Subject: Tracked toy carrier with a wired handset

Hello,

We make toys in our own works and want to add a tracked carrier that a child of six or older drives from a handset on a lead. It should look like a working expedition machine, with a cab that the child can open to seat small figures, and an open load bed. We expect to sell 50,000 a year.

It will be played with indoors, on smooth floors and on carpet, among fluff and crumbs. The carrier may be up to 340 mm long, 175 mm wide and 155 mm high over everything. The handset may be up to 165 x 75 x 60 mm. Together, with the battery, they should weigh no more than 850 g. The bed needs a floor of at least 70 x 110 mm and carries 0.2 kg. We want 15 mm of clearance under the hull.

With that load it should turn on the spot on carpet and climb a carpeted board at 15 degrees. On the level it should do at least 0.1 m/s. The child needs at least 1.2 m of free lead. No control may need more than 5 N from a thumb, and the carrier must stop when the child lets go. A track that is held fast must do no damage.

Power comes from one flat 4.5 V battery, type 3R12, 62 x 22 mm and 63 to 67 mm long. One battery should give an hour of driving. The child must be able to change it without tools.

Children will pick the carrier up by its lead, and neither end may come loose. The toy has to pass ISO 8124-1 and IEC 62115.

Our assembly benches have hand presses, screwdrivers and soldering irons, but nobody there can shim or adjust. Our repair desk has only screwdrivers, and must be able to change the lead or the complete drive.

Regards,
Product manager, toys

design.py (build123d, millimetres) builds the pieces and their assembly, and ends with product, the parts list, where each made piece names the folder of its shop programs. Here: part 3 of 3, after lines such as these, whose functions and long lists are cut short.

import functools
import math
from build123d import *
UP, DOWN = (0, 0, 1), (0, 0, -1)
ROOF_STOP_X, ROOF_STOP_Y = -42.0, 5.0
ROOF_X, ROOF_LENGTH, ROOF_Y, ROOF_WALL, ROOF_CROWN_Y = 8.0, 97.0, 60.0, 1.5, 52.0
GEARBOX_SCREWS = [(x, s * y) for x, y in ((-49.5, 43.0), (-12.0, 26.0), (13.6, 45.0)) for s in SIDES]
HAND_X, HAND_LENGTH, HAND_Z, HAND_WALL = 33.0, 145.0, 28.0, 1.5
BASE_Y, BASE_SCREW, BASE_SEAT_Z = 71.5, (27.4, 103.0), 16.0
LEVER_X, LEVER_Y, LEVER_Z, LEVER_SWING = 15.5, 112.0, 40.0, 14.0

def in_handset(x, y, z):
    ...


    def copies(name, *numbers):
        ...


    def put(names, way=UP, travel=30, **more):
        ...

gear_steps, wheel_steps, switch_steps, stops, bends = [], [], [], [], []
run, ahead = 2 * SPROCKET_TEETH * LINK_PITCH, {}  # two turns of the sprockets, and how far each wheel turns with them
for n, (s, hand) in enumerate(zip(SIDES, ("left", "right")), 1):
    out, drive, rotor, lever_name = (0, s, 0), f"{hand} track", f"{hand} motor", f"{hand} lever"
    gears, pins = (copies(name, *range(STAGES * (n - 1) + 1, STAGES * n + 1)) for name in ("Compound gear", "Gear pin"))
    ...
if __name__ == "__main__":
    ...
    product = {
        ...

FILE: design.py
        "order": [
            {"put": ["Hull-1"]},
            {"group": "suppressor", "steps": [{"put": ["Motor board-1"]}, put("Tether socket-1", travel=10), put(copies("Thermal cut-out", 1, 2), DOWN, 10)]},
            {"group": "gearbox", "steps": [{"put": ["Gearbox case-1"]}, *gear_steps, put("Gearbox cover-1"), put("@suppressor", travel=10)]},
            put("@gearbox", travel=50), put(copies("Gearbox screw", *range(1, len(GEARBOX_SCREWS) + 1)), travel=40), put("Tether plug-1", travel=10),
            put("Cable clamp-1"), put(copies("Clamp screw", 1, 2)),
            put(copies("Axle", 1, 2, 3, 4, 5), (0, -1, 0), 135), *wheel_steps,
            put("Interior-1"),
            {"group": "cab", "steps": [
                {"put": ["Body-1"]},
                {"put": ["Windscreen-1"], "path": [[28, 0, -1], [0, 0, -60]]},
                {"put": ["Left window-1"], "path": [[0, 6, 0], [0, 0, -60]]}, {"put": ["Right window-1"], "path": [[0, -6, 0], [0, 0, -60]]},
                put(copies("Handrail", 1, 2), travel=10), put(copies("Headlamp", 1, 2), (-1, 0, 0), 10),
                put("Searchlight-1", travel=10), put("Lens-1", (-1, 0, 0), 5), put("Aerial-1", travel=10)]},
            put("@cab", travel=50), put("Winch drum-1"), put(copies("Body screw", 1, 2), travel=55), put(copies("Body screw", 3, 4), DOWN, 50),
            put("Bumper-1", (-1, 0, 0), 10), put("Roof-1", (1, 0, 0), 50),
            {"group": "handset", "steps": [
                {"put": ["Handset shell-1"]}, put(copies("Lever", 1, 2), DOWN, 55),
                {"group": "switch", "steps": [{"put": ["Switch board-1"]}, put(["Tether socket-2", "Supply socket-1"], DOWN, 10), *switch_steps]},
                put("@switch", DOWN, 45), put(copies("Board screw", 1, 2), DOWN, 45),
                {"group": "base", "steps": [
                    {"put": ["Handset base-1"]}, put(copies("Battery contact", 1, 2), travel=10), put(copies("Contact screw", 1, 2), travel=25),
                    put("Cable clamp-2", travel=10), put(copies("Clamp screw", 3, 4), travel=10)]},
                put(["Tether plug-2", "Supply plug-1"], DOWN, 35),
                put("@base", DOWN, 30), put(copies("Handset screw", 1, 2), DOWN, 25), put("Battery-1", DOWN, 30),
                {"put": ["Battery cover-1"], "turn": {"at": in_handset(0, BASE_Y, HAND_WALL), "axis": [1, 0, 0], "angle": -12}, "from": [0, 1, -0.25], "travel": 15}]},
            put("@handset", travel=60)],
        "show": [{"move": {"roof": ROOF_STOP_X - ROOF_X}, "seconds": 0.9},
                 {"move": {"left lever": LEVER_SWING, "right lever": LEVER_SWING}, "seconds": 0.3},
                 {"move": {"roll": run, **ahead}, "seconds": 1.6, "steady": True},
                 {"move": {"left lever": -LEVER_SWING, "right lever": -LEVER_SWING}, "seconds": 0.4},
                 {"move": {"roll": 0, **dict.fromkeys(ahead, 0)}, "seconds": 1.6, "steady": True},
                 {"move": {"left lever": 0, "right lever": 0}, "seconds": 0.3},
                 {"move": {"roof": 0}, "seconds": 0.9}],
        "spec": {"grams": 700, "volts": 4.5, "watts": 3},
    }
